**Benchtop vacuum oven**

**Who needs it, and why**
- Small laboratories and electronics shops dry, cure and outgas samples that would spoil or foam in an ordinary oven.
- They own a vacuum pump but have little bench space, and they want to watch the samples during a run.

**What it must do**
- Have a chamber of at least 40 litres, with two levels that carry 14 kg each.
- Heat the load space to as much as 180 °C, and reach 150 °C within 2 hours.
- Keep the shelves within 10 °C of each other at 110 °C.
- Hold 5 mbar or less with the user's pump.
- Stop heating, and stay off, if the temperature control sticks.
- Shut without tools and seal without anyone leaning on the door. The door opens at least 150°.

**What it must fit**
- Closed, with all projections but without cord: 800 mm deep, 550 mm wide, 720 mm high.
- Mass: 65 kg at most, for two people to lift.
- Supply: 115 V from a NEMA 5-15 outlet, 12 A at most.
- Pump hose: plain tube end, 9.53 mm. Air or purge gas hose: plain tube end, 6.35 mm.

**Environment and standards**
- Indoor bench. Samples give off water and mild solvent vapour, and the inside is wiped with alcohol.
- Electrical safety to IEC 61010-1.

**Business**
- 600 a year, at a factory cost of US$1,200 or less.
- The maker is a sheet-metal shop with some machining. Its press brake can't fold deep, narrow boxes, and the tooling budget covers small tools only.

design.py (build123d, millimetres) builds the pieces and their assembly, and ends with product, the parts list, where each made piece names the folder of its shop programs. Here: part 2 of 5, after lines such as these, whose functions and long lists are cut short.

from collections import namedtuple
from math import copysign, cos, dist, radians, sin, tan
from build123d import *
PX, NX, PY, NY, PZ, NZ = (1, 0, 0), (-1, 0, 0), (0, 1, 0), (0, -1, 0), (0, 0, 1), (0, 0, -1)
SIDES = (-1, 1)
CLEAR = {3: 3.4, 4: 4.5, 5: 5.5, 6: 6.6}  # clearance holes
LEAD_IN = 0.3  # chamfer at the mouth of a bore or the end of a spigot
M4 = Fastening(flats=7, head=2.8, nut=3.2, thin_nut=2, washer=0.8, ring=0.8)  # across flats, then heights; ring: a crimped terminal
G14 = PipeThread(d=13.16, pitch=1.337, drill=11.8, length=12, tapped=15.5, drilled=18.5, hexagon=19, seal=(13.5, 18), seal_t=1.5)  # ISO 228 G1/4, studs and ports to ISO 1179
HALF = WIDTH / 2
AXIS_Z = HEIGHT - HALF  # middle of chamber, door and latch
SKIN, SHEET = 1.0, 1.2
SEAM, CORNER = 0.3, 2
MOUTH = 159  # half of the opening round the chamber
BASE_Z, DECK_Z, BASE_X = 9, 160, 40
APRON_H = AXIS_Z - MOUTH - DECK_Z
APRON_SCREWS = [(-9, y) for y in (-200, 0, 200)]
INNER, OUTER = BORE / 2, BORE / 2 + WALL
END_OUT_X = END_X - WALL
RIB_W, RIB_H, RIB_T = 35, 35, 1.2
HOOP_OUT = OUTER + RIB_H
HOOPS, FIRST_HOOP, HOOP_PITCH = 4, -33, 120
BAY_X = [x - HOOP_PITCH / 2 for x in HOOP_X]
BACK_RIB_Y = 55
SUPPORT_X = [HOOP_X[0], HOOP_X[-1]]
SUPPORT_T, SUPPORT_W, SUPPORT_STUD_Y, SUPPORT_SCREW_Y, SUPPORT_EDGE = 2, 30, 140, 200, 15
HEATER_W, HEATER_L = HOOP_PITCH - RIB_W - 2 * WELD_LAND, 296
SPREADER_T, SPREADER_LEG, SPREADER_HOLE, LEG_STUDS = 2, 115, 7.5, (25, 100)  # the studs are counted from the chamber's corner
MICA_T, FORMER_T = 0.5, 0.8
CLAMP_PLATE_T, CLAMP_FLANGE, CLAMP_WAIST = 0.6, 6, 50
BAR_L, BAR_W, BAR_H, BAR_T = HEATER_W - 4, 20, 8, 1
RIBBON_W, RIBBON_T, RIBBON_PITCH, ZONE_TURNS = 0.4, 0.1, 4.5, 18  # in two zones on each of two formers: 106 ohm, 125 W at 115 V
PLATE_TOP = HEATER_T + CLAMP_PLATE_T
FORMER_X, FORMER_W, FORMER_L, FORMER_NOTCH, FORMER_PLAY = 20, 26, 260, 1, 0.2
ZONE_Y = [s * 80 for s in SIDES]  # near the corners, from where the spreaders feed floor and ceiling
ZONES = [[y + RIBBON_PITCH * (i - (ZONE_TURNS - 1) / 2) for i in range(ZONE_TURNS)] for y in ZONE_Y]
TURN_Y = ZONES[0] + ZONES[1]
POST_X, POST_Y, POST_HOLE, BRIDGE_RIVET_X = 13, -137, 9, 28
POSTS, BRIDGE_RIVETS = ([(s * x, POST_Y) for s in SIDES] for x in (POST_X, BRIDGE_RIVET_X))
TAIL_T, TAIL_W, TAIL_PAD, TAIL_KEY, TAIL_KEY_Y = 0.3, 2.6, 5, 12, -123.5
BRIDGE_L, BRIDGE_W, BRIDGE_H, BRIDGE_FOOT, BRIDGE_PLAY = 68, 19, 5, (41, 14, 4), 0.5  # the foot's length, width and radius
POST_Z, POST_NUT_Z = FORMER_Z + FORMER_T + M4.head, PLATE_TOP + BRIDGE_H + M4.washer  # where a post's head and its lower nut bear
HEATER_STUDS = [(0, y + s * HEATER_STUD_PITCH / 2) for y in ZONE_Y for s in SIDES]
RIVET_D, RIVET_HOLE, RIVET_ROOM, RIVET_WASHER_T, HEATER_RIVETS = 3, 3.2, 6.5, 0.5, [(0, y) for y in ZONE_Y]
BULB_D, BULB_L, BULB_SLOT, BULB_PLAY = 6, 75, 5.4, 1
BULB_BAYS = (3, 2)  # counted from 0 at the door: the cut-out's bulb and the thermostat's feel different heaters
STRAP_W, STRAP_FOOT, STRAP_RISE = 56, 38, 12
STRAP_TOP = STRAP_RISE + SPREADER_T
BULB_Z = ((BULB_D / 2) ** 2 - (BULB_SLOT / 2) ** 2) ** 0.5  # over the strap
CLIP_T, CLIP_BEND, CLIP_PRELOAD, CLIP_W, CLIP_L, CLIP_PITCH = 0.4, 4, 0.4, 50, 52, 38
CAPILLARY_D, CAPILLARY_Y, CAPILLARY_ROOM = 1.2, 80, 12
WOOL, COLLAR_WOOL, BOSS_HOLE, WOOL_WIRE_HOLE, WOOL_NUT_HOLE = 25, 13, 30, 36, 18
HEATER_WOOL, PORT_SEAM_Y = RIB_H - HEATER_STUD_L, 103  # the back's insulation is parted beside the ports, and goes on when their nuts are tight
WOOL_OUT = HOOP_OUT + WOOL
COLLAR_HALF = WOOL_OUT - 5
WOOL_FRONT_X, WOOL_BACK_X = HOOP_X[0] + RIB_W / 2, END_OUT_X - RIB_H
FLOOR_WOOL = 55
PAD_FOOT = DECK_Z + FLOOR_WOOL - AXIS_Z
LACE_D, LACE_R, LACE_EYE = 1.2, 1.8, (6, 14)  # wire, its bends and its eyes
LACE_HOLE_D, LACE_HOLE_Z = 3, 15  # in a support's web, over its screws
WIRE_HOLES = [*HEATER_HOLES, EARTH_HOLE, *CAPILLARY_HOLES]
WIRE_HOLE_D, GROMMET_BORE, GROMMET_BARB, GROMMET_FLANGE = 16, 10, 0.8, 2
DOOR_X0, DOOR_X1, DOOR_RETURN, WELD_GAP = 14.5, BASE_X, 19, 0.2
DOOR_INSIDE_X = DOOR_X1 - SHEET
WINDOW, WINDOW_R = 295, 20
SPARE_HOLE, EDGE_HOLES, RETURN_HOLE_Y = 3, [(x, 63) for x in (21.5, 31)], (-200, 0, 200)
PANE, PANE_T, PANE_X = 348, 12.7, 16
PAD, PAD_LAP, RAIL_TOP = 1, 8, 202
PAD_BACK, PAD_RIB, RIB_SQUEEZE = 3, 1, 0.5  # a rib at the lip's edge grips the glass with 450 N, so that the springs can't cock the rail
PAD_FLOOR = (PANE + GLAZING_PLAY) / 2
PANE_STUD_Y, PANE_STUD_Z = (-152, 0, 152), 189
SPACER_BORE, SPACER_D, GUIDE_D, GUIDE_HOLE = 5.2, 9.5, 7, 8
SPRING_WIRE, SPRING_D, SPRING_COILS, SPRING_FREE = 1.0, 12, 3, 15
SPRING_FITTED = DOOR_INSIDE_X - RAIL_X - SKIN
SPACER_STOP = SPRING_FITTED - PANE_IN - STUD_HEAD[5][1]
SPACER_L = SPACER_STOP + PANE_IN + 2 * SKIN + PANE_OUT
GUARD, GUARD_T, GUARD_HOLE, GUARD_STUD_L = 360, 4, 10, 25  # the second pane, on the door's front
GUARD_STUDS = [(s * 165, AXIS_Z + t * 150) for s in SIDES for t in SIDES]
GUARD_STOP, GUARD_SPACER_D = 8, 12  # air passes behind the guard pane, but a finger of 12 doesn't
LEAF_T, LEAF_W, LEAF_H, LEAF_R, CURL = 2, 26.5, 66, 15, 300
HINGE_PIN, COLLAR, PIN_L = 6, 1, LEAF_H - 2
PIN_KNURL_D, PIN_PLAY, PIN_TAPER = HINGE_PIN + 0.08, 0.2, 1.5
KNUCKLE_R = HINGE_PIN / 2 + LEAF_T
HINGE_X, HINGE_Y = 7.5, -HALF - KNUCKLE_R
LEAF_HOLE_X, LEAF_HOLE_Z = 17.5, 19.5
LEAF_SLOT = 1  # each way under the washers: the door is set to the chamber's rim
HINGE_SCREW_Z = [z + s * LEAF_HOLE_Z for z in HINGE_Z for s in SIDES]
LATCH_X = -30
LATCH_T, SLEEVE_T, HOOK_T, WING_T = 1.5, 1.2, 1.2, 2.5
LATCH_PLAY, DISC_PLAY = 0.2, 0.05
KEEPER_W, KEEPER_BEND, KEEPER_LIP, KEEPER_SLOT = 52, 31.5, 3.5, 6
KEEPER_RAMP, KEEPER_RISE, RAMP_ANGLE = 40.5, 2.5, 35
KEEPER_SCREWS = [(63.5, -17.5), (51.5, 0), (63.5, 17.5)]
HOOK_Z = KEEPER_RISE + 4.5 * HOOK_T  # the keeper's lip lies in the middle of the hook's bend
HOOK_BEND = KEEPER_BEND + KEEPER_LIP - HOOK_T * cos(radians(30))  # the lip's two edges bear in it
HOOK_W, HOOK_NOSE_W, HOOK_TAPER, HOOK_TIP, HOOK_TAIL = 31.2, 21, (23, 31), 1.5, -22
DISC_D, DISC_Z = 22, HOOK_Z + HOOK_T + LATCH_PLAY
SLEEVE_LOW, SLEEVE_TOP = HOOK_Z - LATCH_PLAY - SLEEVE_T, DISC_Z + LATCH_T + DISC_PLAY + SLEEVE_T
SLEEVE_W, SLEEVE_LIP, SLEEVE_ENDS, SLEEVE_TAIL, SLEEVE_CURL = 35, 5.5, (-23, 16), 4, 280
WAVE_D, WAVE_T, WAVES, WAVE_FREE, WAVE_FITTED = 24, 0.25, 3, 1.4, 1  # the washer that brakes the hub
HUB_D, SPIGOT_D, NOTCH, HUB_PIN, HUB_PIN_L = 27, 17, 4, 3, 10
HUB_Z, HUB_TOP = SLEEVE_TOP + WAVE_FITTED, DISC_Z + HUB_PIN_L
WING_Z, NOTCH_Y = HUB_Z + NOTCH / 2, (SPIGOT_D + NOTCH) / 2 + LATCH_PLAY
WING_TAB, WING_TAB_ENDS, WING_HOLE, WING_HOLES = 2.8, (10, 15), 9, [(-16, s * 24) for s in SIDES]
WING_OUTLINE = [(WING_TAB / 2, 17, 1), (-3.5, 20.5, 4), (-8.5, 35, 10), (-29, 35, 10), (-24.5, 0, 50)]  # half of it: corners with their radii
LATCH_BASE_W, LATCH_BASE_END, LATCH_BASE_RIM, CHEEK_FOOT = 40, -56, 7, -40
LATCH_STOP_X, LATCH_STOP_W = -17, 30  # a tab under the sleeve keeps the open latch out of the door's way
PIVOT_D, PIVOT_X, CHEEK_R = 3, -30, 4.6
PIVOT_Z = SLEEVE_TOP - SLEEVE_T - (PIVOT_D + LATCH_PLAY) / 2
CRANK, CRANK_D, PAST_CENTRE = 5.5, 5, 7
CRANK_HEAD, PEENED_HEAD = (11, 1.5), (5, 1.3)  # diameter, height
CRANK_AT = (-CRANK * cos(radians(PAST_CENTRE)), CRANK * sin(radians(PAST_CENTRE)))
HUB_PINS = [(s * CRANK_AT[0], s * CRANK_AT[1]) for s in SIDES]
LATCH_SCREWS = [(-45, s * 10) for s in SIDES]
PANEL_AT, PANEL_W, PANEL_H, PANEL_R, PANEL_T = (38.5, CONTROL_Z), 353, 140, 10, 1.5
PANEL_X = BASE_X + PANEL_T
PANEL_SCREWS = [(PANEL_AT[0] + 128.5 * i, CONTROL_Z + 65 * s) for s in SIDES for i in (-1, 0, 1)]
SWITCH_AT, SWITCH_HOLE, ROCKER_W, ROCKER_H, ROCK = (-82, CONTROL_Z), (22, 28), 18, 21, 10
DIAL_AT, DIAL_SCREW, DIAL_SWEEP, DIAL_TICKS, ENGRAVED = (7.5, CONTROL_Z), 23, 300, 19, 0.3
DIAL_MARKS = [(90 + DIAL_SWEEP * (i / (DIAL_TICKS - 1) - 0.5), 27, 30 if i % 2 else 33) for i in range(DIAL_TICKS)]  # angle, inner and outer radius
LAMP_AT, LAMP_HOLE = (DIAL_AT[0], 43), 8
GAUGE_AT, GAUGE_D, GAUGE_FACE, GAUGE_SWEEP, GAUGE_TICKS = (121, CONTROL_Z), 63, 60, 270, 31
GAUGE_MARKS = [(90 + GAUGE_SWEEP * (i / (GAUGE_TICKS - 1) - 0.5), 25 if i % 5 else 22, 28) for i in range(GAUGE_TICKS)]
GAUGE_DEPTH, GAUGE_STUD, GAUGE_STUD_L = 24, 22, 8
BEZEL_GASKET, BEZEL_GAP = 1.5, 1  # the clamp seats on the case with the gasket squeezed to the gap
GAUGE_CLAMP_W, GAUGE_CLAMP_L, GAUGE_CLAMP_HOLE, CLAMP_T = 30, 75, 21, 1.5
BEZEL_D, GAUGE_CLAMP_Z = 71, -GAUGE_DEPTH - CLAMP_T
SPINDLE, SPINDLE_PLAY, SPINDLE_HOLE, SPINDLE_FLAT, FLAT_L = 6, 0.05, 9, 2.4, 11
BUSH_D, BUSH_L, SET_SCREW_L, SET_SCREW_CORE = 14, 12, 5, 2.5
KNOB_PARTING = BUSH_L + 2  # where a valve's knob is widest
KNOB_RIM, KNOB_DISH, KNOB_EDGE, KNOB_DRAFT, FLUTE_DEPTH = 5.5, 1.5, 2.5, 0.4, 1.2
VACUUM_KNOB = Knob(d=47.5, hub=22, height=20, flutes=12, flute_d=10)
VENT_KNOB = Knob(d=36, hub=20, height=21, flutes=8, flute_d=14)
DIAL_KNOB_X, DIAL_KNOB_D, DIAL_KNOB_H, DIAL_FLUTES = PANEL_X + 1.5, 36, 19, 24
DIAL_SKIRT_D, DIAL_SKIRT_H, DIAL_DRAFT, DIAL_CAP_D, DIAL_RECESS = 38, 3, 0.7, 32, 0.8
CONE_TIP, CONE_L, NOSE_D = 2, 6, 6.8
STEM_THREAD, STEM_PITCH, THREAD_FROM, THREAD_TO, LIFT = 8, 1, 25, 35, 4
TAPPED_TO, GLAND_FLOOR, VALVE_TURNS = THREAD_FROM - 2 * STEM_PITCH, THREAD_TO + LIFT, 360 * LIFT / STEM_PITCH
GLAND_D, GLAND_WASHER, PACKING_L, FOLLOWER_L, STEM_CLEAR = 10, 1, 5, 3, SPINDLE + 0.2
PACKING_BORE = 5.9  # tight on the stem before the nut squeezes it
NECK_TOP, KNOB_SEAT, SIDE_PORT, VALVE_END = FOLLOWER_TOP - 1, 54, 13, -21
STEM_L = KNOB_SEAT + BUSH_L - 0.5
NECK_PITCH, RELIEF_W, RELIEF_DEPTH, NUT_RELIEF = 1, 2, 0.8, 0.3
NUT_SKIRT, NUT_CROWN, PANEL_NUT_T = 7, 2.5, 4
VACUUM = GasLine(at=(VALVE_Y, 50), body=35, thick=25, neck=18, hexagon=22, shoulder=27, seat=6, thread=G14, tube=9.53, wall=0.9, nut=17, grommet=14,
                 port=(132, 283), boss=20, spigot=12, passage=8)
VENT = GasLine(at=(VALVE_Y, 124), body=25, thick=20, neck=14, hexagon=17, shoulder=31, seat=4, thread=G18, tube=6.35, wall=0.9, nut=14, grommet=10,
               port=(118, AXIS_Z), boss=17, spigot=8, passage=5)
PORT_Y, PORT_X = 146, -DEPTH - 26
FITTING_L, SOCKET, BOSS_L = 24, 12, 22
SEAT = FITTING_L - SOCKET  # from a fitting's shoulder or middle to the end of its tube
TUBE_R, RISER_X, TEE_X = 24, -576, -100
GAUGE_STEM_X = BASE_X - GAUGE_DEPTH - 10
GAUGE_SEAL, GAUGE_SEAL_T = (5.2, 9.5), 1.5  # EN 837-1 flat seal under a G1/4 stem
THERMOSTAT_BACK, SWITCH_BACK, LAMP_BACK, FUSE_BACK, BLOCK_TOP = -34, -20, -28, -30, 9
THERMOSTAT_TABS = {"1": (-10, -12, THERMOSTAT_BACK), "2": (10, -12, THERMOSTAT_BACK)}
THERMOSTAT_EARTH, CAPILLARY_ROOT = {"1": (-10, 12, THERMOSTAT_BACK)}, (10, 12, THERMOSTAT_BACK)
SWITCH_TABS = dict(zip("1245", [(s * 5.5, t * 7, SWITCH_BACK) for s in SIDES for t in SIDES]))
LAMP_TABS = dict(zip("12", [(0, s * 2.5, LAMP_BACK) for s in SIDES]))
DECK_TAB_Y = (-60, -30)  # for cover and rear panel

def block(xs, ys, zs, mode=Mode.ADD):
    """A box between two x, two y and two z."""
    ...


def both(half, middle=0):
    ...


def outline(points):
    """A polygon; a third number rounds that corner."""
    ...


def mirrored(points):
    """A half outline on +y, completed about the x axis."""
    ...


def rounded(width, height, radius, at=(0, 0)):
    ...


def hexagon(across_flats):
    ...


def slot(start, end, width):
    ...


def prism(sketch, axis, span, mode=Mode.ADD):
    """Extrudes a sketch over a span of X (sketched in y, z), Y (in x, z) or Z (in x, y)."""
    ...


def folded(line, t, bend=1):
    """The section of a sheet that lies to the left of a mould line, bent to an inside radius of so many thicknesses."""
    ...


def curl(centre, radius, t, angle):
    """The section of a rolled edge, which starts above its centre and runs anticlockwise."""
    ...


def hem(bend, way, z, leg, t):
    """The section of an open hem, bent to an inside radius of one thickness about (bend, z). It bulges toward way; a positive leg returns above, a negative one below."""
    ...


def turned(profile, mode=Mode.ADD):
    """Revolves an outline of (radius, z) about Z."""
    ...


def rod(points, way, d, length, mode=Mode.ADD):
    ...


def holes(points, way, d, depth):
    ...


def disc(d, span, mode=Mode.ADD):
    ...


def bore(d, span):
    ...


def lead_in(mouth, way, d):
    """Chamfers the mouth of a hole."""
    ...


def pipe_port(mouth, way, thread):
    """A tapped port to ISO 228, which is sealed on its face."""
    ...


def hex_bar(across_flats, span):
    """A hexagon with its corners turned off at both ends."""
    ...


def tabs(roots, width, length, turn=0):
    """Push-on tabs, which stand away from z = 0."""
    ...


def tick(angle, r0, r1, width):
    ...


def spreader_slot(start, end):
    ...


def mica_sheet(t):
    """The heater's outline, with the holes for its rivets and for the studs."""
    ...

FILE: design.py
def make_heater_frame():
    """Its window locates the formers, and a spine keeps them off the studs. It is thinner than the windings, so that these take the clamp's load."""
    end = FORMER_L / 2 + FORMER_PLAY
    with BuildPart() as part:
        mica_sheet(FORMER_T)
        block(both(FORMER_X), (TURN_Y[-1], end), (0, FORMER_T), Mode.SUBTRACT)
        for s in SIDES:
            block(both(FORMER_W / 2 + FORMER_PLAY, s * FORMER_X), both(end), (0, FORMER_T), Mode.SUBTRACT)
            block((s * (POST_X - POST_HOLE / 2), s * (FORMER_X + TAIL_W)), (POST_Y - POST_HOLE / 2, 0), (0, FORMER_T), Mode.SUBTRACT)
    return part.part


def make_heater_former():
    """A strip with a notch in each edge for every turn of the ribbon, and a T slot that anchors the cold tail."""
    with BuildPart() as part:
        with BuildSketch():
            Rectangle(FORMER_W, FORMER_L)
            with Locations(*[(0, y) for y in ZONE_Y]), GridLocations(FORMER_W, RIBBON_PITCH, 2, ZONE_TURNS):
                Rectangle(2 * FORMER_NOTCH, 2 * FORMER_NOTCH, mode=Mode.SUBTRACT)
            with Locations((0, TAIL_KEY_Y)):
                Rectangle(TAIL_KEY + 2 * FORMER_PLAY, TAIL_W + 2 * FORMER_PLAY, mode=Mode.SUBTRACT)
                Rectangle(TAIL_W + 2 * FORMER_PLAY, TAIL_KEY, align=(Align.CENTER, Align.MAX), mode=Mode.SUBTRACT)
        extrude(amount=FORMER_T)
    return part.part


def make_cold_tail():
    """A cranked strip from the ribbon's end to a post's head. Its key lies in the former, so that nothing done to the post reaches the ribbon."""
    with BuildPart() as part:
        with BuildSketch() as sketch:
            with Locations((FORMER_X, TAIL_KEY_Y)):
                Rectangle(TAIL_KEY, TAIL_W)
                Rectangle(TAIL_W, TAIL_KEY_Y - POST_Y + TAIL_W / 2, align=(Align.CENTER, Align.MAX))
            with Locations(POSTS[1]):
                Rectangle(FORMER_X - POST_X, TAIL_W, align=(Align.MIN, Align.CENTER))
                Rectangle(TAIL_PAD, TAIL_PAD)
            fillet(sketch.vertices(), 0.5)
        extrude(amount=TAIL_T / 2, both=True)
    return part.part


def make_heater_bridge():
    """Carries the two posts in pockets that keep their heads from turning. Two rivets hold it on the clamp plate, one in a slot for the firing's scatter."""
    with BuildPart() as part:
        prism(rounded(BRIDGE_L, BRIDGE_W, 3, (0, POST_Y)), "Z", (0, BRIDGE_H))
        chamfer(part.edges().filter_by(Plane.XY), 0.5)
        prism(rounded(*BRIDGE_FOOT, (0, POST_Y)), "Z", (-CLAMP_PLATE_T, 0))
        for at in POSTS:
            prism(Pos(at) * hexagon(M4.flats + 0.2), "Z", (-CLAMP_PLATE_T, POST_Z - PLATE_TOP), Mode.SUBTRACT)
        holes(POSTS, PZ, CLEAR[4], BRIDGE_H)
        holes(BRIDGE_RIVETS[:1], PZ, RIVET_HOLE, BRIDGE_H)
        prism(slot(*[(x, POST_Y) for x in both(BRIDGE_PLAY, BRIDGE_RIVET_X)], RIVET_HOLE), "Z", (0, BRIDGE_H), Mode.SUBTRACT)
    return part.part


def make_heater_element():
    """One ribbon, wound up one former and back down the other; its ends are welded along the keys of the cold tails. z = 0 is the formers' underside."""
    half = FORMER_W / 2 - FORMER_NOTCH + RIBBON_T
    inner, outer, w = FORMER_X - half + RIBBON_T, FORMER_X + half, RIBBON_W / 2
    first, key, (knee, end) = TURN_Y[0], TAIL_KEY_Y, both(TAIL_KEY / 2 - 1, FORMER_X)
    with BuildPart() as part:
        with BuildSketch(), Locations(*[(FORMER_X, y) for y in TURN_Y]):
            Rectangle(2 * half, RIBBON_W)
        extrude(amount=-RIBBON_T)
        with BuildSketch(), Locations(*[(FORMER_X + s * (half - RIBBON_T / 2), y) for s in SIDES for y in TURN_Y]):
            Rectangle(RIBBON_T, RIBBON_W)
        extrude(amount=FORMER_T + RIBBON_T)
        with BuildSketch(Plane.XY.offset(FORMER_T)):
            with Locations(*[(0, y) for y in TURN_Y]):
                Polygon((outer - RIBBON_T, -w), (outer - RIBBON_T, w), (inner, RIBBON_PITCH + w), (inner, RIBBON_PITCH - w), align=None)
            with Locations((inner / 2, TURN_Y[-1] + RIBBON_PITCH)):
                Rectangle(inner, RIBBON_W)  # across to the other former
            Polygon((inner, first + w), (inner, first - w), (knee, key - w), (end, key - w), (end, key + w), (knee, key + w), align=None)
        extrude(amount=RIBBON_T)
        block((inner, inner + RIBBON_W), (ZONES[0][-1] + RIBBON_PITCH - w, ZONES[1][0] + w), (FORMER_T, FORMER_T + RIBBON_T))  # from zone to zone
        mirror(about=Plane.YZ)
    return part.part


def make_clamp_plate():
    """The heater's back. Flanges keep it straight along each zone and under the bridge; between the zones it bends to the chamber's seam."""
    half, t = HEATER_W / 2, CLAMP_PLATE_T
    length, width, radius = BRIDGE_FOOT
    with BuildPart() as part:
        prism(folded([(-half, CLAMP_FLANGE), (-half, 0), (half, 0), (half, CLAMP_FLANGE)], t), "Y", both(HEATER_L / 2))
        for s in SIDES:
            block((s * BAR_L / 2, s * half), both(CLAMP_WAIST / 2), (0, CLAMP_FLANGE), Mode.SUBTRACT)
        prism(rounded(length + 2 * BRIDGE_PLAY, width + 2 * BRIDGE_PLAY, radius, (0, POST_Y)), "Z", (0, t), Mode.SUBTRACT)
        holes(HEATER_STUDS, PZ, CLEAR[6], t)
        holes(HEATER_RIVETS + BRIDGE_RIVETS, PZ, RIVET_HOLE, t)
    return part.part


def make_pressure_bar():
    """A channel across the clamp plate, which carries a stud's load out over both windings."""
    half = BAR_W / 2
    with BuildPart() as part:
        prism(folded([(-half, BAR_H), (-half, 0), (half, 0), (half, BAR_H)], BAR_T), "X", both(BAR_L / 2))
        bore(CLEAR[5], (0, BAR_T))
    return part.part


def make_sensing_bulb():
    with BuildPart() as part:
        disc(BULB_D, both(BULB_L / 2))
        chamfer(part.edges().filter_by(GeomType.CIRCLE), 1)
    return part.part


def make_bulb_strap():
    """Spans the chamber's ceiling from corner to corner, where the wall is at its mean temperature. A slot beds the bulb and stops it at both ends."""
    stud = OUTER - LEG_STUDS[0]
    knee, end = both(STRAP_FOOT / 2, stud)
    with BuildPart() as part:
        prism(folded([(-end, 0), (-knee, 0), (STRAP_RISE - knee, STRAP_RISE), (knee - STRAP_RISE, STRAP_RISE), (knee, 0), (end, 0)], SPREADER_T), "X", both(STRAP_W / 2))
        for y in both(stud):
            prism(spreader_slot(y, y), "Z", (0, SPREADER_T), Mode.SUBTRACT)
        prism(rounded(BULB_SLOT, BULB_L + BULB_PLAY, 1), "Z", (STRAP_RISE, STRAP_TOP), Mode.SUBTRACT)
        holes([(x, 0, STRAP_RISE) for x in both(CLIP_PITCH / 2)], PZ, 4, SPREADER_T)
    return part.part


def make_bulb_clip():
    """A spring saddle, which two nuts draw down on the bulb."""
    r, crown, end = BULB_D / 2, BULB_Z + BULB_D / 2 - CLIP_PRELOAD, CLIP_L / 2
    with BuildPart() as part:
        prism(folded([(-end, 0), (-r - crown, 0), (-r, crown), (r, crown), (r + crown, 0), (end, 0)], CLIP_T, CLIP_BEND), "Y", both(CLIP_W / 2))
        holes([(x, 0) for x in both(CLIP_PITCH / 2)], PZ, CLEAR[4], CLIP_T)
    return part.part


def make_side_wool():
    with BuildPart() as part:
        block((WOOL_BACK_X, WOOL_FRONT_X), both(WOOL / 2), (0, AXIS_Z + HOOP_OUT - DECK_Z))
        for x in SUPPORT_X:
            block(both(RIB_W / 2, x), both(WOOL / 2), (0, FLOOR_WOOL), Mode.SUBTRACT)
    return part.part


def make_top_wool():
    """As laid: it gives over the two capillaries."""
    with BuildPart() as part:
        block((WOOL_BACK_X, WOOL_FRONT_X), both(WOOL_OUT), (0, WOOL))
        for s, bay in zip(SIDES, BULB_BAYS):
            block((WOOL_BACK_X, BAY_X[bay]), both(CAPILLARY_ROOM, s * CAPILLARY_Y), (0, CAPILLARY_ROOM / 2), Mode.SUBTRACT)
    return part.part


def back_slab(t, half, heights):
    """The larger part of a layer on the chamber's back; the origin is on the chamber's axis."""
    block((-t, 0), (-half, PORT_SEAM_Y), heights)


def port_slab(t, half, heights):
    """The rest of that layer, which is pushed in from the side, over both ports."""
    with BuildPart() as part:
        block((-t, 0), (PORT_SEAM_Y, half), heights)
        for y, z in (VACUUM.port, VENT.port):
            prism(slot((PORT_SEAM_Y, z - AXIS_Z), (y, z - AXIS_Z), BOSS_HOLE), "X", (-t, 0), Mode.SUBTRACT)
    return part.part


BACK_PAD = RIB_H, HOOP_OUT, (PAD_FOOT, HOOP_OUT)
BACK_WOOL = WOOL, HOOP_OUT + WOOL / 2, (DECK_Z - AXIS_Z, WOOL_OUT)


def make_back_wool():
    """A notch in its foot passes the deck's earth tabs, and two in its top the capillaries."""
    with BuildPart() as part:
        back_slab(*BACK_WOOL)
        block((-WOOL, 0), (DECK_TAB_Y[0] - 15, DECK_TAB_Y[1] + 15), both(8, DECK_Z - AXIS_Z), Mode.SUBTRACT)
        for y in both(CAPILLARY_Y):
            block((-WOOL, 0), both(CAPILLARY_ROOM / 2, y), (HOOP_OUT - CAPILLARY_ROOM, WOOL_OUT), Mode.SUBTRACT)
    return part.part


def make_port_wool():
    return port_slab(*BACK_WOOL)


def make_back_pad():
    """Lies on the chamber's back, round its ribs."""
    with BuildPart() as part:
        back_slab(*BACK_PAD)
        for s in SIDES:
            block((-RIB_H, 0), both(RIB_W / 2 + 2, s * BACK_RIB_Y), both(OUTER + 1), Mode.SUBTRACT)
    return part.part


def make_port_pad():
    return port_slab(*BACK_PAD)


def floor_wool(x0, x1):
    with BuildPart() as part:
        block((x0, x1), both(HOOP_OUT), (0, FLOOR_WOOL))
        holes([(x, y, 0) for x, y in WIRE_HOLES if x0 < x < x1], PZ, WOOL_WIRE_HOLE, FLOOR_WOOL)
    return part.part


def make_front_floor_wool():
    return floor_wool(SUPPORT_X[1] + RIB_W / 2, SUPPORT_X[0] - RIB_W / 2)


def make_rear_floor_wool():
    return floor_wool(WOOL_BACK_X, SUPPORT_X[1] - RIB_W / 2)


def bay_wool(length, depth):
    block(both((HOOP_PITCH - RIB_W) / 2 - 1), length, depth)


def make_ceiling_pad():
    """Fills a bay over the legs of the spreaders, and keeps clear of their nuts."""
    with BuildPart() as part:
        bay_wool(both(HOOP_OUT), (SPREADER_T, RIB_H))
        holes([(0, y) for stud in LEG_STUDS for y in both(OUTER - stud)], PZ, WOOL_NUT_HOLE, RIB_H)
    return part.part


def make_bulb_pad():
    """Lies on a bulb's strap, and is open to the back round clip and capillary."""
    depth = (SPREADER_T + STRAP_TOP, RIB_H)
    with BuildPart() as part:
        bay_wool(both(HOOP_OUT), depth)
        block((-HOOP_PITCH / 2, STRAP_W / 2), both(CAPILLARY_Y + CAPILLARY_ROOM / 2), depth, Mode.SUBTRACT)
    return part.part


def make_notched_pad():
    """Stands in a bay outside the heater's nuts, and keeps clear of its posts and wires."""
    depth = (RIB_H - HEATER_WOOL, RIB_H)
    with BuildPart() as part:
        bay_wool((PAD_FOOT, OUTER), depth)
        block(both(2 * POST_X), (PAD_FOOT, POST_Y + BRIDGE_W / 2), depth, Mode.SUBTRACT)
    return part.part


def make_wool_collar():
    """Straddles the chamber before the first hoop and shields the front face; it clears the hinge screws."""
    with BuildPart() as part:
        block((0, COLLAR_WOOL), both(COLLAR_HALF), (-MOUTH, WOOL_OUT))
        block((0, COLLAR_WOOL), both(OUTER), (-MOUTH, OUTER), Mode.SUBTRACT)
    return part.part


def make_apron_pad():
    """Stands between the apron's foot and sill, with notches for the screws."""
    with BuildPart() as part:
        block((0, COLLAR_WOOL), both(COLLAR_HALF), (0, APRON_H - 3 * SKIN))
        for _, y in APRON_SCREWS:
            block((0, COLLAR_WOOL), both(4, y), (0, 10), Mode.SUBTRACT)
    return part.part


def lace_path():
    """From an eye that is closed through one end of a support, over the slabs, to an eye in the other; z = 0 is the deck."""
    out = WOOL_OUT + LACE_D / 2
    hole, knee = Vector(0, SUPPORT_SCREW_Y, LACE_HOLE_Z + (LACE_HOLE_D - LACE_D) / 2), Vector(0, out, FLOOR_WOOL - 1)
    neck, across = hole + (knee - hole).normalized() * LACE_EYE[1], Vector(-LACE_EYE[0], 0, 0)
    half = [neck - (LACE_D + 0.2, 0, 0), neck + across, hole + across, hole, knee, Vector(0, out, AXIS_Z + out - DECK_Z)]
    return half + [Vector(x, -y, z) for x, y, z in reversed(half)]


def make_lacing_wire():
    with BuildPart() as part:
        with BuildLine() as path:
            FilletPolyline(*lace_path(), radius=LACE_R)
        with BuildSketch(Plane(lace_path()[0], z_dir=NX)):
            Circle(LACE_D / 2)
        sweep(path=path.line)
    return part.part


# Door: z = 0 is its middle

def make_door_pan():
    """A pan with a window and a mitred return on each upright edge; it is drawn before its corners are welded and dressed."""
    bend, lip = 2 * SHEET, HALF - DOOR_RETURN
    flat, back, front = HALF - bend, DOOR_X0 + SHEET, DOOR_X1 - bend
    with BuildPart() as part:
        prism(folded([(DOOR_X0 + bend, -HALF), (DOOR_X1, -HALF), (DOOR_X1, HALF), (DOOR_X0 + bend, HALF)], SHEET), "Z", both(flat))
        for s in SIDES:
            prism(folded([(front, s * HALF), (DOOR_X0, s * HALF), (DOOR_X0, s * lip)][::s], SHEET), "Z", both(HALF))
            for t in SIDES:
                prism(outline([(s * lip, t * lip), (s * flat, t * flat), (s * flat, t * HALF), (s * lip, t * HALF)]), "X", (DOOR_X0, back), Mode.SUBTRACT)
            block((DOOR_X0 + bend, front), both(HALF - SHEET - WELD_GAP), (s * HALF, s * (HALF - SHEET)))
        prism(folded([(DOOR_X0, -HALF), (DOOR_X1, -HALF), (DOOR_X1, HALF), (DOOR_X0, HALF)], SHEET), "Y", both(flat - WELD_GAP))
        prism(rounded(WINDOW, WINDOW, WINDOW_R), "X", (DOOR_INSIDE_X, DOOR_X1), Mode.SUBTRACT)
        holes([(HINGE_X + LEAF_HOLE_X, -HALF, z - AXIS_Z) for z in HINGE_SCREW_Z], PY, CLEAR[5], SHEET)
        holes([(LATCH_X + u, HALF, -v) for u, v in KEEPER_SCREWS], NY, CLEAR[3], SHEET)
        holes([(x, HALF, z) for x, z in EDGE_HOLES], NY, SPARE_HOLE, SHEET)
    return part.part


def make_door_return():  # the brake's punch can't get under four returns, so those at top and bottom are welded in
    edge, flat, lip = HALF - SHEET, HALF - 2 * SHEET, HALF - DOOR_RETURN
    with BuildPart() as part:
        prism(Rot(0, 0, 90) * outline(mirrored([(edge, flat), (flat, flat), (lip, lip)])), "X", (0, SHEET))
        holes([(0, y, HALF - DOOR_RETURN / 2) for y in RETURN_HOLE_Y], PX, SPARE_HOLE, SHEET)
    return part.part


def make_pane():
    with BuildPart() as part:
        block((0, PANE_T), both(PANE / 2), both(PANE / 2))
        chamfer(part.edges(), 0.5)
    return part.part


def make_pane_rail():
    """A Z section over the pane's edge, with a tab at each end; x = 0 is the back of its flange."""
    edge, lip_x = PANE / 2, -PANE_T - PAD_BACK - PAD - SKIN
    web = PAD_FLOOR + PAD + SKIN
    with BuildPart() as part:
        prism(folded([(-SKIN, RAIL_TOP), (-SKIN, web), (lip_x, web), (lip_x, edge - PAD_LAP)], SKIN), "Y", both(edge))
        prism(folded([(web, edge - PAD_LAP), (web, web), (-web, web), (-web, edge - PAD_LAP)], SKIN), "X", (lip_x + 2 * SKIN, -2 * SKIN))
        holes([(0, y, PANE_STUD_Z) for y in PANE_STUD_Y], NX, GUIDE_HOLE, SKIN)
    return part.part


def make_rail_strip():
    """Backs the pane's edge and takes the springs."""
    low = PANE / 2 - PAD_LAP
    with BuildPart() as part:
        prism(rounded(PANE, RAIL_TOP - low, 1, (0, (RAIL_TOP + low) / 2)), "X", (0, SKIN))
        holes([(0, y, PANE_STUD_Z) for y in PANE_STUD_Y], PX, GUIDE_HOLE, SKIN)
    return part.part


def make_edge_pad():
    """A channel of silicone, 70 Shore A, that keeps the steel off the glass and holds the rail square on it."""
    low, top, back, front = PANE / 2 - PAD_LAP, PAD_FLOOR + PAD, -PAD_BACK, PANE_T + PAD
    rib = [(x, low + i * PAD_RIB) for i, x in enumerate((-PAD_RIB, RIB_SQUEEZE, RIB_SQUEEZE, -PAD_RIB))]
    channel = [(-PAD_RIB, PAD_FLOOR), (PANE_T, PAD_FLOOR), (PANE_T, low), (front, low), (front, top, PAD), (back, top, PAD), (back, low)]
    with BuildPart() as part:
        prism(outline(rib + channel), "Y", both(PANE / 2))
    return part.part


def make_pane_spacer():
    """The nut draws it tight on its stud; it centres the spring, and the rail floats on its neck between shoulder and nut."""
    body, neck = SPACER_D / 2, GUIDE_D / 2
    with BuildPart() as part:
        turned([(0, 0), (body, 0), (body, SPACER_STOP), (neck, SPACER_STOP), (neck, SPACER_L - LEAD_IN), (neck - LEAD_IN / 2, SPACER_L), (0, SPACER_L)])
        bore(SPACER_BORE, (0, SPACER_L))
    return part.part


def make_pane_spring():
    return make_ring(SPRING_D - 2 * SPRING_WIRE, SPRING_D, SPRING_FITTED)


def make_guard_pane():
    """Keeps hands off the hot pane; z = 0 is its coated back."""
    with BuildPart() as part:
        prism(rounded(GUARD, GUARD, 10), "Z", (0, GUARD_T))
        chamfer(part.edges().filter_by(Plane.XY), 0.5)
        holes([(y, z - AXIS_Z) for y, z in GUARD_STUDS], PZ, GUARD_HOLE, GUARD_T)
    return part.part


def make_guard_spacer():
    """Its neck carries the guard pane's grommet, and takes the nut's load off it."""
    body, neck, end = GUARD_SPACER_D / 2, GUIDE_D / 2, GUARD_STOP + GUARD_T + 2 * GROMMET_FLANGE
    with BuildPart() as part:
        turned([(0, 0), (body, 0), (body, GUARD_STOP), (neck, GUARD_STOP), (neck, end - LEAD_IN), (neck - LEAD_IN / 2, end), (0, end)])
        bore(SPACER_BORE, (0, end))
    return part.part


def make_hinge_leaf():
    """The knuckle takes the upper half; turned over, the same leaf goes on the cabinet."""
    top, clear = LEAF_H / 2, KNUCKLE_R
    with BuildPart() as part:
        plate = [(0, COLLAR / 2), (clear, COLLAR / 2), (clear, -top), (LEAF_W, -top, LEAF_R), (LEAF_W, top, LEAF_R), (0, top)]
        prism(outline(plate), "Y", (HINGE_PIN / 2, KNUCKLE_R))
        prism(curl((0, 0), HINGE_PIN / 2, LEAF_T, CURL), "Z", (COLLAR / 2, top))
        for z in both(LEAF_HOLE_Z):
            prism(slot(*[(x, z) for x in both(LEAF_SLOT, LEAF_HOLE_X)], CLEAR[5]), "Y", (0, KNUCKLE_R), Mode.SUBTRACT)
    return part.part


def make_hinge_pin():
    """Knurled into the lower knuckle; the upper one turns on it and rests on the collar."""
    tight, free, collar, end = PIN_KNURL_D / 2, (HINGE_PIN - PIN_PLAY) / 2, COLLAR / 2, PIN_L / 2
    with BuildPart() as part:
        turned([(0, -end), (tight - 0.5, -end), (tight, PIN_TAPER - end), (tight, -collar), (KNUCKLE_R - 0.25, -collar), (KNUCKLE_R - 0.25, collar),
                (free, collar), (free, end - PIN_TAPER), (free - 0.8, end), (0, end)])
    return part.part

# Latch

def make_latch_base():
    half, front, top = LATCH_BASE_W / 2, PIVOT_X + CHEEK_R, PIVOT_Z + CHEEK_R
    cheek = [(LATCH_BASE_END, 0), (front, 0), (front, top, 2 * CORNER), (PIVOT_X - CHEEK_R, top, 2 * CORNER), (CHEEK_FOOT, LATCH_BASE_RIM), (LATCH_BASE_END, LATCH_BASE_RIM, CORNER)]
    with BuildPart() as part:
        prism(folded([(-half, top), (-half, 0), (half, 0), (half, top)], LATCH_T), "X", (LATCH_BASE_END, front))
        prism(outline(cheek), "Y", both(half), Mode.INTERSECT)
        prism(folded([(PIVOT_X, 0), (LATCH_STOP_X, 0), (LATCH_STOP_X, SLEEVE_LOW)], LATCH_T), "Y", both(LATCH_STOP_W / 2))
        holes([(PIVOT_X, -half, PIVOT_Z)], PY, PIVOT_D + LATCH_PLAY / 2, LATCH_BASE_W)
        holes(LATCH_SCREWS, PZ, CLEAR[5], LATCH_T)
    return part.part


def make_latch_sleeve():
    """Its lips guide the hook, its web carries the hub, and its tail is curled round the pivot."""
    half, low, tail = SLEEVE_W / 2, SLEEVE_LOW, LATCH_BASE_W / 2 - LATCH_T - LATCH_PLAY
    web, lip = (SLEEVE_TOP - SLEEVE_T, SLEEVE_TOP), half - SLEEVE_LIP
    with BuildPart() as part:
        prism(folded([(lip, low), (half, low), (half, SLEEVE_TOP), (-half, SLEEVE_TOP), (-half, low), (-lip, low)], SLEEVE_T), "X", SLEEVE_ENDS)
        block((PIVOT_X, 0), both(half - 2 * SLEEVE_T), web)
        block((PIVOT_X, PIVOT_X + SLEEVE_TAIL), both(tail), web)
        prism(curl((PIVOT_X, PIVOT_Z), (PIVOT_D + LATCH_PLAY) / 2, SLEEVE_T, SLEEVE_CURL), "Y", both(tail))
        bore(SPIGOT_D + LATCH_PLAY, web)
    return part.part


def make_latch_hook():
    """The slide; the crank pin runs in its cross slot, whose end stops the wing past centre."""
    half, nose = HOOK_W / 2, HOOK_NOSE_W / 2
    plan = [(HOOK_BEND + 3 * HOOK_T, nose), (HOOK_TAPER[1], nose), (HOOK_TAPER[0], half, 2 * CORNER), (HOOK_TAIL, half, CORNER)]
    with BuildPart() as part:
        block((HOOK_TAIL, HOOK_BEND), both(half), (HOOK_Z, HOOK_Z + HOOK_T))
        prism(hem(HOOK_BEND, 1, HOOK_Z - HOOK_T, -HOOK_TIP, HOOK_T), "Y", both(half))
        prism(outline(mirrored(plan)), "Z", (0, DISC_Z), Mode.INTERSECT)
        prism(slot((CRANK_AT[0], CRANK_AT[1] - LATCH_PLAY / 2), (CRANK_AT[0], -CRANK), CRANK_D + LATCH_PLAY), "Z", (HOOK_Z, DISC_Z), Mode.SUBTRACT)
    return part.part


def hub_holes():
    holes([(x, y, DISC_Z) for x, y in HUB_PINS], PZ, HUB_PIN, HUB_TOP)


def make_latch_disc():
    with BuildPart() as part:
        disc(DISC_D, (DISC_Z, DISC_Z + LATCH_T))
        hub_holes()
    return part.part


def make_latch_hub():
    r, spigot = HUB_D / 2, SPIGOT_D / 2
    with BuildPart() as part:
        turned([(0, DISC_Z + LATCH_T), (spigot, DISC_Z + LATCH_T), (spigot, HUB_Z), (r, HUB_Z), (r, HUB_TOP, 1), (0, HUB_TOP)])
        for s in SIDES:
            prism(slot((0, s * NOTCH_Y), (0, s * HUB_D), NOTCH), "Z", (HUB_Z, HUB_Z + NOTCH), Mode.SUBTRACT)
        hub_holes()
    return part.part


def make_wave_washer():
    """At its free height; the hub presses it down."""
    inside, outside, swing = SPIGOT_D / 2 + LATCH_PLAY, WAVE_D / 2, (WAVE_FREE - WAVE_T) / 2
    with BuildPart() as part:
        with BuildLine(mode=Mode.PRIVATE):
            rims = [Spline(*[Vector(r, 0, swing * (1 + cos(radians(WAVES * a)))).rotate(Axis.Z, a) for a in range(0, 360, 15)], periodic=True) for r in (inside, outside)]
        add(Solid.extrude(Face.make_surface_from_curves(*rims), (0, 0, WAVE_T)))
    return part.part


def make_latch_wing():
    """A butterfly whose two tabs turn in the hub's notches."""
    span = both(WING_T / 2, WING_Z)
    with BuildPart() as part:
        prism(outline(mirrored(WING_OUTLINE)), "Z", span)
        bore(HUB_D + 1, span)
        for s in SIDES:
            block(both(WING_TAB / 2), [s * y for y in WING_TAB_ENDS], span)
        holes([(x, y, span[0]) for x, y in WING_HOLES], PZ, WING_HOLE, WING_T)
    return part.part


def crank_pin(end):
    """A shoulder rivet: head under the hook, shoulder in the slot, shank through disc and hub."""
    (head, height), under = CRANK_HEAD, HOOK_Z - LATCH_PLAY
    with BuildPart() as part:
        turned([(0, under - height), (head / 2, under - height, 0.5), (head / 2, under), (CRANK_D / 2, under), (CRANK_D / 2, DISC_Z), (HUB_PIN / 2, DISC_Z), *end])
    return part.part


def make_crank_pin():
    """Its end is peened over the hub."""
    head, height = PEENED_HEAD
    return crank_pin([(HUB_PIN / 2, HUB_TOP), (head / 2, HUB_TOP), (head / 2, HUB_TOP + height, height - 0.1), (0, HUB_TOP + height)])


def make_keeper():
    """A plate that ramps up to a rolled lip, under which the hook's tip is drawn; slots set the latch's pull."""
    crest = KEEPER_RAMP - KEEPER_RISE / tan(radians(RAMP_ANGLE))
    with BuildPart() as part:
        prism(folded([(KEEPER_BEND, KEEPER_RISE), (crest, KEEPER_RISE), (KEEPER_RAMP, 0), (DOOR_INSIDE_X - LATCH_X, 0)], HOOK_T), "Y", both(KEEPER_W / 2))
        prism(hem(KEEPER_BEND, -1, KEEPER_RISE + 2 * HOOK_T, KEEPER_LIP, HOOK_T), "Y", both(KEEPER_W / 2))
        for u, v in KEEPER_SCREWS:
            prism(slot((u, v), (u - KEEPER_SLOT, v), CLEAR[3]), "Z", (0, HOOK_T), Mode.SUBTRACT)
    return part.part


# Controls: z points out of the panel, y up

def make_control_panel():
    with BuildPart() as part:
        prism(rounded(PANEL_W, PANEL_H, PANEL_R, PANEL_AT), "Z", (0, PANEL_T))
        block(both(SWITCH_HOLE[0] / 2, SWITCH_AT[0]), both(SWITCH_HOLE[1] / 2, SWITCH_AT[1]), (0, PANEL_T), Mode.SUBTRACT)
        holes(PANEL_SCREWS, PZ, CLEAR[4], PANEL_T)
        holes([(DIAL_AT[0] + s * DIAL_SCREW, DIAL_AT[1]) for s in SIDES], PZ, CLEAR[3], PANEL_T)
        for at, d in ((DIAL_AT, SPINDLE_HOLE), (LAMP_AT, LAMP_HOLE), (GAUGE_AT, GAUGE_D + 1), *[(line.at, line.neck + 0.3) for line in (VACUUM, VENT)]):
            holes([at], PZ, d, PANEL_T)
        for mark in DIAL_MARKS:
            prism(Pos(DIAL_AT) * tick(*mark, 0.5), "Z", (PANEL_T - ENGRAVED, PANEL_T), Mode.SUBTRACT)
    return part.part


def bush_seat():
    """The room of the moulded-in bush, and the way to its set screw from below."""
    bore(BUSH_D, (0, BUSH_L))
    holes([(0, 0, BUSH_L / 2)], NY, CLEAR[3], 25)


def valve_knob(knob):
    """A fluted wheel with a dished face, on a hub."""
    r, hub, top = knob.d / 2, knob.hub / 2, knob.height
    with BuildPart() as part:
        turned([(0, 0), (hub - KNOB_DRAFT, 0), (hub, BUSH_L - 0.5, 2), (r - 1, KNOB_PARTING - 1), (r, KNOB_PARTING), (r - KNOB_DRAFT, top, KNOB_EDGE),
                (r - KNOB_RIM, top), (r - KNOB_RIM - 1, top - KNOB_DISH), (0, top - KNOB_DISH)])
        with Locations((0, 0, BUSH_L - 2)), PolarLocations(r + knob.flute_d / 2 - FLUTE_DEPTH, knob.flutes):
            Cone(knob.flute_d / 2, knob.flute_d / 2 + KNOB_DRAFT, top, align=(Align.CENTER, Align.CENTER, Align.MIN), mode=Mode.SUBTRACT)
        bush_seat()
    return part.part


def make_vacuum_knob():
    return valve_knob(VACUUM_KNOB)


def make_vent_knob():
    return valve_knob(VENT_KNOB)


def make_dial_knob():
    """A fluted knob with a pointer on its skirt and a recess for the cap."""
    skirt, r, cap, floor = DIAL_SKIRT_D / 2, DIAL_KNOB_D / 2, DIAL_CAP_D / 2, DIAL_KNOB_H - DIAL_RECESS
    with BuildPart() as part:
        turned([(0, 0), (skirt, 0), (skirt - 0.2, DIAL_SKIRT_H - 0.5), (r, DIAL_SKIRT_H), (r - DIAL_DRAFT, DIAL_KNOB_H), (cap + 0.2, DIAL_KNOB_H), (cap + 0.1, floor), (0, floor)])
        with Locations((0, 0, DIAL_SKIRT_H)), PolarLocations(r + DIAL_DRAFT, DIAL_FLUTES):
            Cone(FLUTE_DEPTH, 1.5 * FLUTE_DEPTH, DIAL_KNOB_H - DIAL_SKIRT_H, align=(Align.CENTER, Align.CENTER, Align.MIN), mode=Mode.SUBTRACT)
        prism(Rot(0, 0, 90 + DIAL_SWEEP / 2) * outline(mirrored([(skirt + 1, 0.3), (r, 2)])), "Z", (0, 0.8 * DIAL_SKIRT_H))
        bush_seat()
    return part.part


def make_dial_cap():
    with BuildPart() as part:
        disc(DIAL_CAP_D, (0, SKIN))
    return part.part


def make_knob_bush():
    with BuildPart() as part:
        disc(BUSH_D, (0, BUSH_L))
        bore(SPINDLE, (0, BUSH_L))
        holes([(0, 0, BUSH_L / 2)], NY, 3, BUSH_D)
    return part.part


def spindle_flat(end):
    block(both(SPINDLE), (-SPINDLE, -SPINDLE_FLAT), (end - FLAT_L, end), Mode.SUBTRACT)


def make_thermostat():
    """A capillary thermostat on its bracket; z = 0 is the back of the panel."""
    with BuildPart() as part:
        prism(rounded(2 * DIAL_SCREW + 10, 20, 3), "Z", (-2, 0))
        prism(rounded(36, 44, 3), "Z", (THERMOSTAT_BACK, -2))
        tabs([*THERMOSTAT_TABS.values(), *THERMOSTAT_EARTH.values()], 6.3, 8)
        holes([(s * DIAL_SCREW, 0, 0) for s in SIDES], NZ, 3, 2)
        bore(SPINDLE, (-12, 0))
    return part.part


def make_thermostat_spindle():
    end = DIAL_KNOB_X + BUSH_L - 0.5 - BASE_X
    with BuildPart() as part:
        disc(SPINDLE - SPINDLE_PLAY, (-12, end))
        spindle_flat(end)
    return part.part


def make_switch_case():
    w, h = SWITCH_HOLE
    with BuildPart() as part:
        prism(rounded(w + 3, h + 3, 1.5), "Z", (0, 2.5))
        chamfer(part.edges().group_by(Axis.Z)[-1], 1)
        block(both(w / 2 - 0.1), both(h / 2 - 0.1), (SWITCH_BACK, 0))
        for s in SIDES:
            prism(outline([(s * (h / 2 - 0.1), -PANEL_T), (s * (h / 2 + 0.5), -PANEL_T), (s * (h / 2 - 0.1), -8)]), "X", both(5))  # snap catches
        tabs(SWITCH_TABS.values(), 6.3, 8)
        block(both(ROCKER_W / 2 + 0.2), both(ROCKER_H / 2 + 1), (-6, 2.5), Mode.SUBTRACT)
        holes([(-10.5, 0, 0)], PX, 3.1, 21)
    return part.part


def make_switch_rocker():
    half = ROCKER_H / 2
    with BuildPart() as part:
        prism(outline([(-half, -2), (half, -2), (half, 5.5, 0.8), (0, 4.5, 20), (-half, 5.5, 0.8)]), "X", both(ROCKER_W / 2))
        rod([(-10.4, 0, 0)], PX, 3, 20.8)
    return part.part


def make_lamp():
    r = LAMP_HOLE / 2 - 0.05
    with BuildPart() as part:
        turned([(0, LAMP_BACK), (r, LAMP_BACK), (r, -6), (r + 0.45, -PANEL_T), (r, -PANEL_T), (r, 0), (5, 0), (5, 2.5, 2), (0, 2.5)])
        tabs(LAMP_TABS.values(), 2.8, 7)
    return part.part


def make_gauge_case():
    """Case with bezel, two clamp studs and a G1/4 stem at the back; z = 0 is the panel's face."""
    r, back, stem = GAUGE_D / 2, -PANEL_T - GAUGE_DEPTH, GAUGE_STEM_X - PANEL_X
    with BuildPart() as part:
        turned([(0, back), (r, back, 2), (r, BEZEL_GAP), (BEZEL_D / 2, BEZEL_GAP), (BEZEL_D / 2, 2, 1), (33, 4, 1.5), (GAUGE_FACE / 2, 4), (GAUGE_FACE / 2, -4), (0, -4)])
        block(both(7), both(7), (stem, back))
        disc(G14.d, (stem - G14.length, stem))
        bore(3, (stem - G14.length, stem))
        rod([(0, s * GAUGE_STUD, back) for s in SIDES], NZ, 4, GAUGE_STUD_L)
        bore(2.1, (-10, -4))
    return part.part


def make_gauge_dial():
    with BuildPart() as part:
        disc(GAUGE_FACE, (-4, -3))
        bore(4, (-4, -3))
        for mark in GAUGE_MARKS:
            prism(tick(*mark, 0.6), "Z", (-3 - ENGRAVED, -3), Mode.SUBTRACT)
    return part.part


def make_gauge_pointer():
    with BuildPart() as part:
        prism(outline(mirrored([(25, 0.25), (0, 1), (-5, 1), (-6, 2.4), (-12, 2.4)])), "Z", (-1.5, -1))
        disc(6, (-2, -0.5))
        disc(2, (-10, -2))
    return part.part


def make_gauge_window():
    with BuildPart() as part:
        disc(GAUGE_FACE, (1.5, 3.5))
    return part.part


def make_gauge_clamp():
    """A U that bears on the back of the panel; z = 0 is there."""
    half, back = GAUGE_CLAMP_L / 2, GAUGE_CLAMP_Z
    with BuildPart() as part:
        prism(folded([(-half, 0), (-half, back), (half, back), (half, 0)], CLAMP_T), "X", both(GAUGE_CLAMP_W / 2))
        holes([(0, s * GAUGE_STUD, back) for s in SIDES], PZ, CLEAR[4], CLAMP_T)
        bore(GAUGE_CLAMP_HOLE, (back, back + CLAMP_T))
    return part.part


# Valves and lines

def seat_height(line):
    """Where the shut stem's cone is as wide as the seat."""
    return CONE_L * (line.seat - CONE_TIP) / (NOSE_D - CONE_TIP)


def valve_body(line):
    """An angle needle valve from flat bar: the chamber's port is under the seat, the outer one at -x."""
    half, crest, relief = line.body / 2, line.neck / 2, line.shoulder + RELIEF_W
    root = crest - RELIEF_DEPTH
    with BuildPart() as part:
        block(both(half), both(line.thick / 2), (VALVE_END, line.shoulder))
        turned([(0, line.shoulder), (root, line.shoulder), (root, relief), (crest, relief), (crest, NECK_TOP - RELIEF_DEPTH), (root, NECK_TOP), (0, NECK_TOP)])
        bore(GLAND_D, (GLAND_FLOOR, NECK_TOP))
        lead_in((0, 0, NECK_TOP), NZ, GLAND_D)
        bore(STEM_THREAD, (TAPPED_TO, GLAND_FLOOR))
        bore(STEM_THREAD - STEM_PITCH, (seat_height(line), THREAD_FROM))
        bore(line.seat, (VALVE_END, seat_height(line)))
        pipe_port((0, 0, VALVE_END), PZ, line.thread)
        pipe_port((-half, 0, SIDE_PORT), PX, line.thread)
    return part.part


def make_vacuum_valve_body():
    return valve_body(VACUUM)


def make_vent_valve_body():
    return valve_body(VENT)


def make_valve_stem():
    nose, crest, shank, end = NOSE_D / 2, STEM_THREAD / 2, (SPINDLE - SPINDLE_PLAY) / 2, STEM_L
    with BuildPart() as part:
        turned([(0, 0), (CONE_TIP / 2, 0), (nose, CONE_L), (nose, THREAD_FROM), (crest, THREAD_FROM + 0.6), (crest, THREAD_TO), (shank, THREAD_TO),
                (shank, end - 0.5), (shank - 0.5, end), (0, end)])
        spindle_flat(end)
    return part.part


def make_gland_washer():
    return make_ring(STEM_CLEAR, GLAND_D - 0.2, GLAND_WASHER)


def make_gland_follower():
    """Slides in the gland, and keeps the turning nut off the packing."""
    return make_ring(STEM_CLEAR, GLAND_D - 0.2, FOLLOWER_L)


def make_packing():
    return make_ring(PACKING_BORE, GLAND_D, PACKING_L)


def packing_nut(line):
    """A cap that drives the follower onto the packing; z = 0 is its floor."""
    with BuildPart() as part:
        add(hex_bar(line.hexagon, (-NUT_SKIRT, NUT_CROWN)))
        bore(line.neck, (-NUT_SKIRT, 0))
        lead_in((0, 0, -NUT_SKIRT), PZ, line.neck)
        bore(line.neck + NUT_RELIEF, (-RELIEF_W, 0))
        bore(STEM_CLEAR, (0, NUT_CROWN))
    return part.part


def panel_nut(line):
    with BuildPart() as part:
        add(make_nut(line.neck, line.hexagon, PANEL_NUT_T))
        lead_in((0, 0, 0), PZ, line.neck)
        lead_in((0, 0, PANEL_NUT_T), NZ, line.neck)
    return part.part


def make_vacuum_packing_nut():
    return packing_nut(VACUUM)


def make_vent_packing_nut():
    return packing_nut(VENT)


def make_vacuum_panel_nut():
    return panel_nut(VACUUM)


def make_vent_panel_nut():
    return panel_nut(VENT)


def valve_x(line, height):
    return BASE_X - line.shoulder + height


def tube_end(line):
    """One leg of a compression fitting, with its nut, along +z."""
    with BuildPart() as part:
        disc(line.nut - 3, (0, FITTING_L - 1))
        add(hex_bar(line.nut, (FITTING_L - SOCKET, FITTING_L)))
    return part.part


def tube_sockets(line, ways, start=0):
    for way in ways:
        holes([Vector(way) * (FITTING_L - SOCKET)], way, line.tube, SOCKET)
        holes([Vector(way) * start], way, line.tube - 2 * line.wall, FITTING_L - start)


def make_connector(line):
    with BuildPart() as part:
        add([tube_end(line), hex_bar(line.thread.hexagon, (0, 6))])
        disc(line.thread.d, (-line.thread.length, 0))
        tube_sockets(line, [PZ], -line.thread.length)
    return part.part


def make_gauge_connector():
    with BuildPart() as part:
        add([tube_end(VENT), hex_bar(G14.hexagon, (GAUGE_SEAL_T - G14.length, 5))])
        bore(G14.d, (-G14.length, GAUGE_SEAL_T))
        tube_sockets(VENT, [PZ])
    return part.part


def make_elbow(line):
    """Its thread points to +x, its tube leaves toward -z."""
    reach, half = line.at[0] - line.body / 2 - PORT_Y, line.nut / 2 - 1
    with BuildPart() as part:
        Sphere(half)
        add([Rot(180, 0, 0) * tube_end(line), Plane.YZ * hex_bar(line.nut, (reach - 5, reach))])
        rod([(0, 0, 0)], PX, line.thread.d, reach + line.thread.length)
        holes([(-2, 0, 0)], PX, line.tube - 2.5, reach + line.thread.length + 2)
        tube_sockets(line, [NZ], -line.tube / 2)
    return part.part


def make_tee():
    """The run lies along z, the branch along +x."""
    half = VENT.nut / 2 - 1
    with BuildPart() as part:
        block(both(half), both(half), both(half))
        add([Plane((0, 0, 0), z_dir=way) * tube_end(VENT) for way in (PZ, NZ, PX)])
        tube_sockets(VENT, [PZ, NZ])
        holes([(0, 0, 0)], PX, 4, FITTING_L)
        tube_sockets(VENT, [PX], half)
    return part.part


def tube(line, points):
    """A tube along a path in the XY plane, bent at its corners."""
    with BuildPart() as part:
        with BuildLine() as path:
            FilletPolyline(*points, radius=TUBE_R) if len(points) > 2 else Line(*points)
        with BuildSketch(Plane(points[0], z_dir=Vector(points[1]) - Vector(points[0]))):
            Circle(line.tube / 2)
            Circle(line.tube / 2 - line.wall, mode=Mode.SUBTRACT)
        sweep(path=path.line)
    return part.part


def connector_x(line):
    """The shoulders of a line's two connectors, on their sealing rings: at the valve and at the chamber."""
    return [face - line.thread.seal_t for face in (valve_x(line, VALVE_END), END_OUT_X - BOSS_L)]


def riser_path(line, start):
    rise = dist(line.at, line.port)
    return [(start, 0), (RISER_X, 0), (RISER_X, rise), (connector_x(line)[1] - SEAT, rise)]


VACUUM_TUBE = riser_path(VACUUM, connector_x(VACUUM)[0] - SEAT)
VENT_TUBE = riser_path(VENT, TEE_X - SEAT)
LINK_TUBE = [(connector_x(VENT)[0] - SEAT, 0), (TEE_X + SEAT, 0)]
GAUGE_TUBE = [(TEE_X, SEAT), (TEE_X, dist(VENT.at, GAUGE_AT)), (GAUGE_STEM_X - G14.length - SEAT, dist(VENT.at, GAUGE_AT))]
VACUUM_PORT, VENT_PORT = ([(valve_x(line, SIDE_PORT) - SEAT, 0), (PORT_X, 0)] for line in (VACUUM, VENT))


def make_vacuum_tube():
    return tube(VACUUM, VACUUM_TUBE)


def make_vent_tube():
    return tube(VENT, VENT_TUBE)


def make_link_tube():
    return tube(VENT, LINK_TUBE)


def make_gauge_tube():
    return tube(VENT, GAUGE_TUBE)


def make_vacuum_port():  # a plain 3/8 inch tube end for the pump's hose
    return tube(VACUUM, VACUUM_PORT)
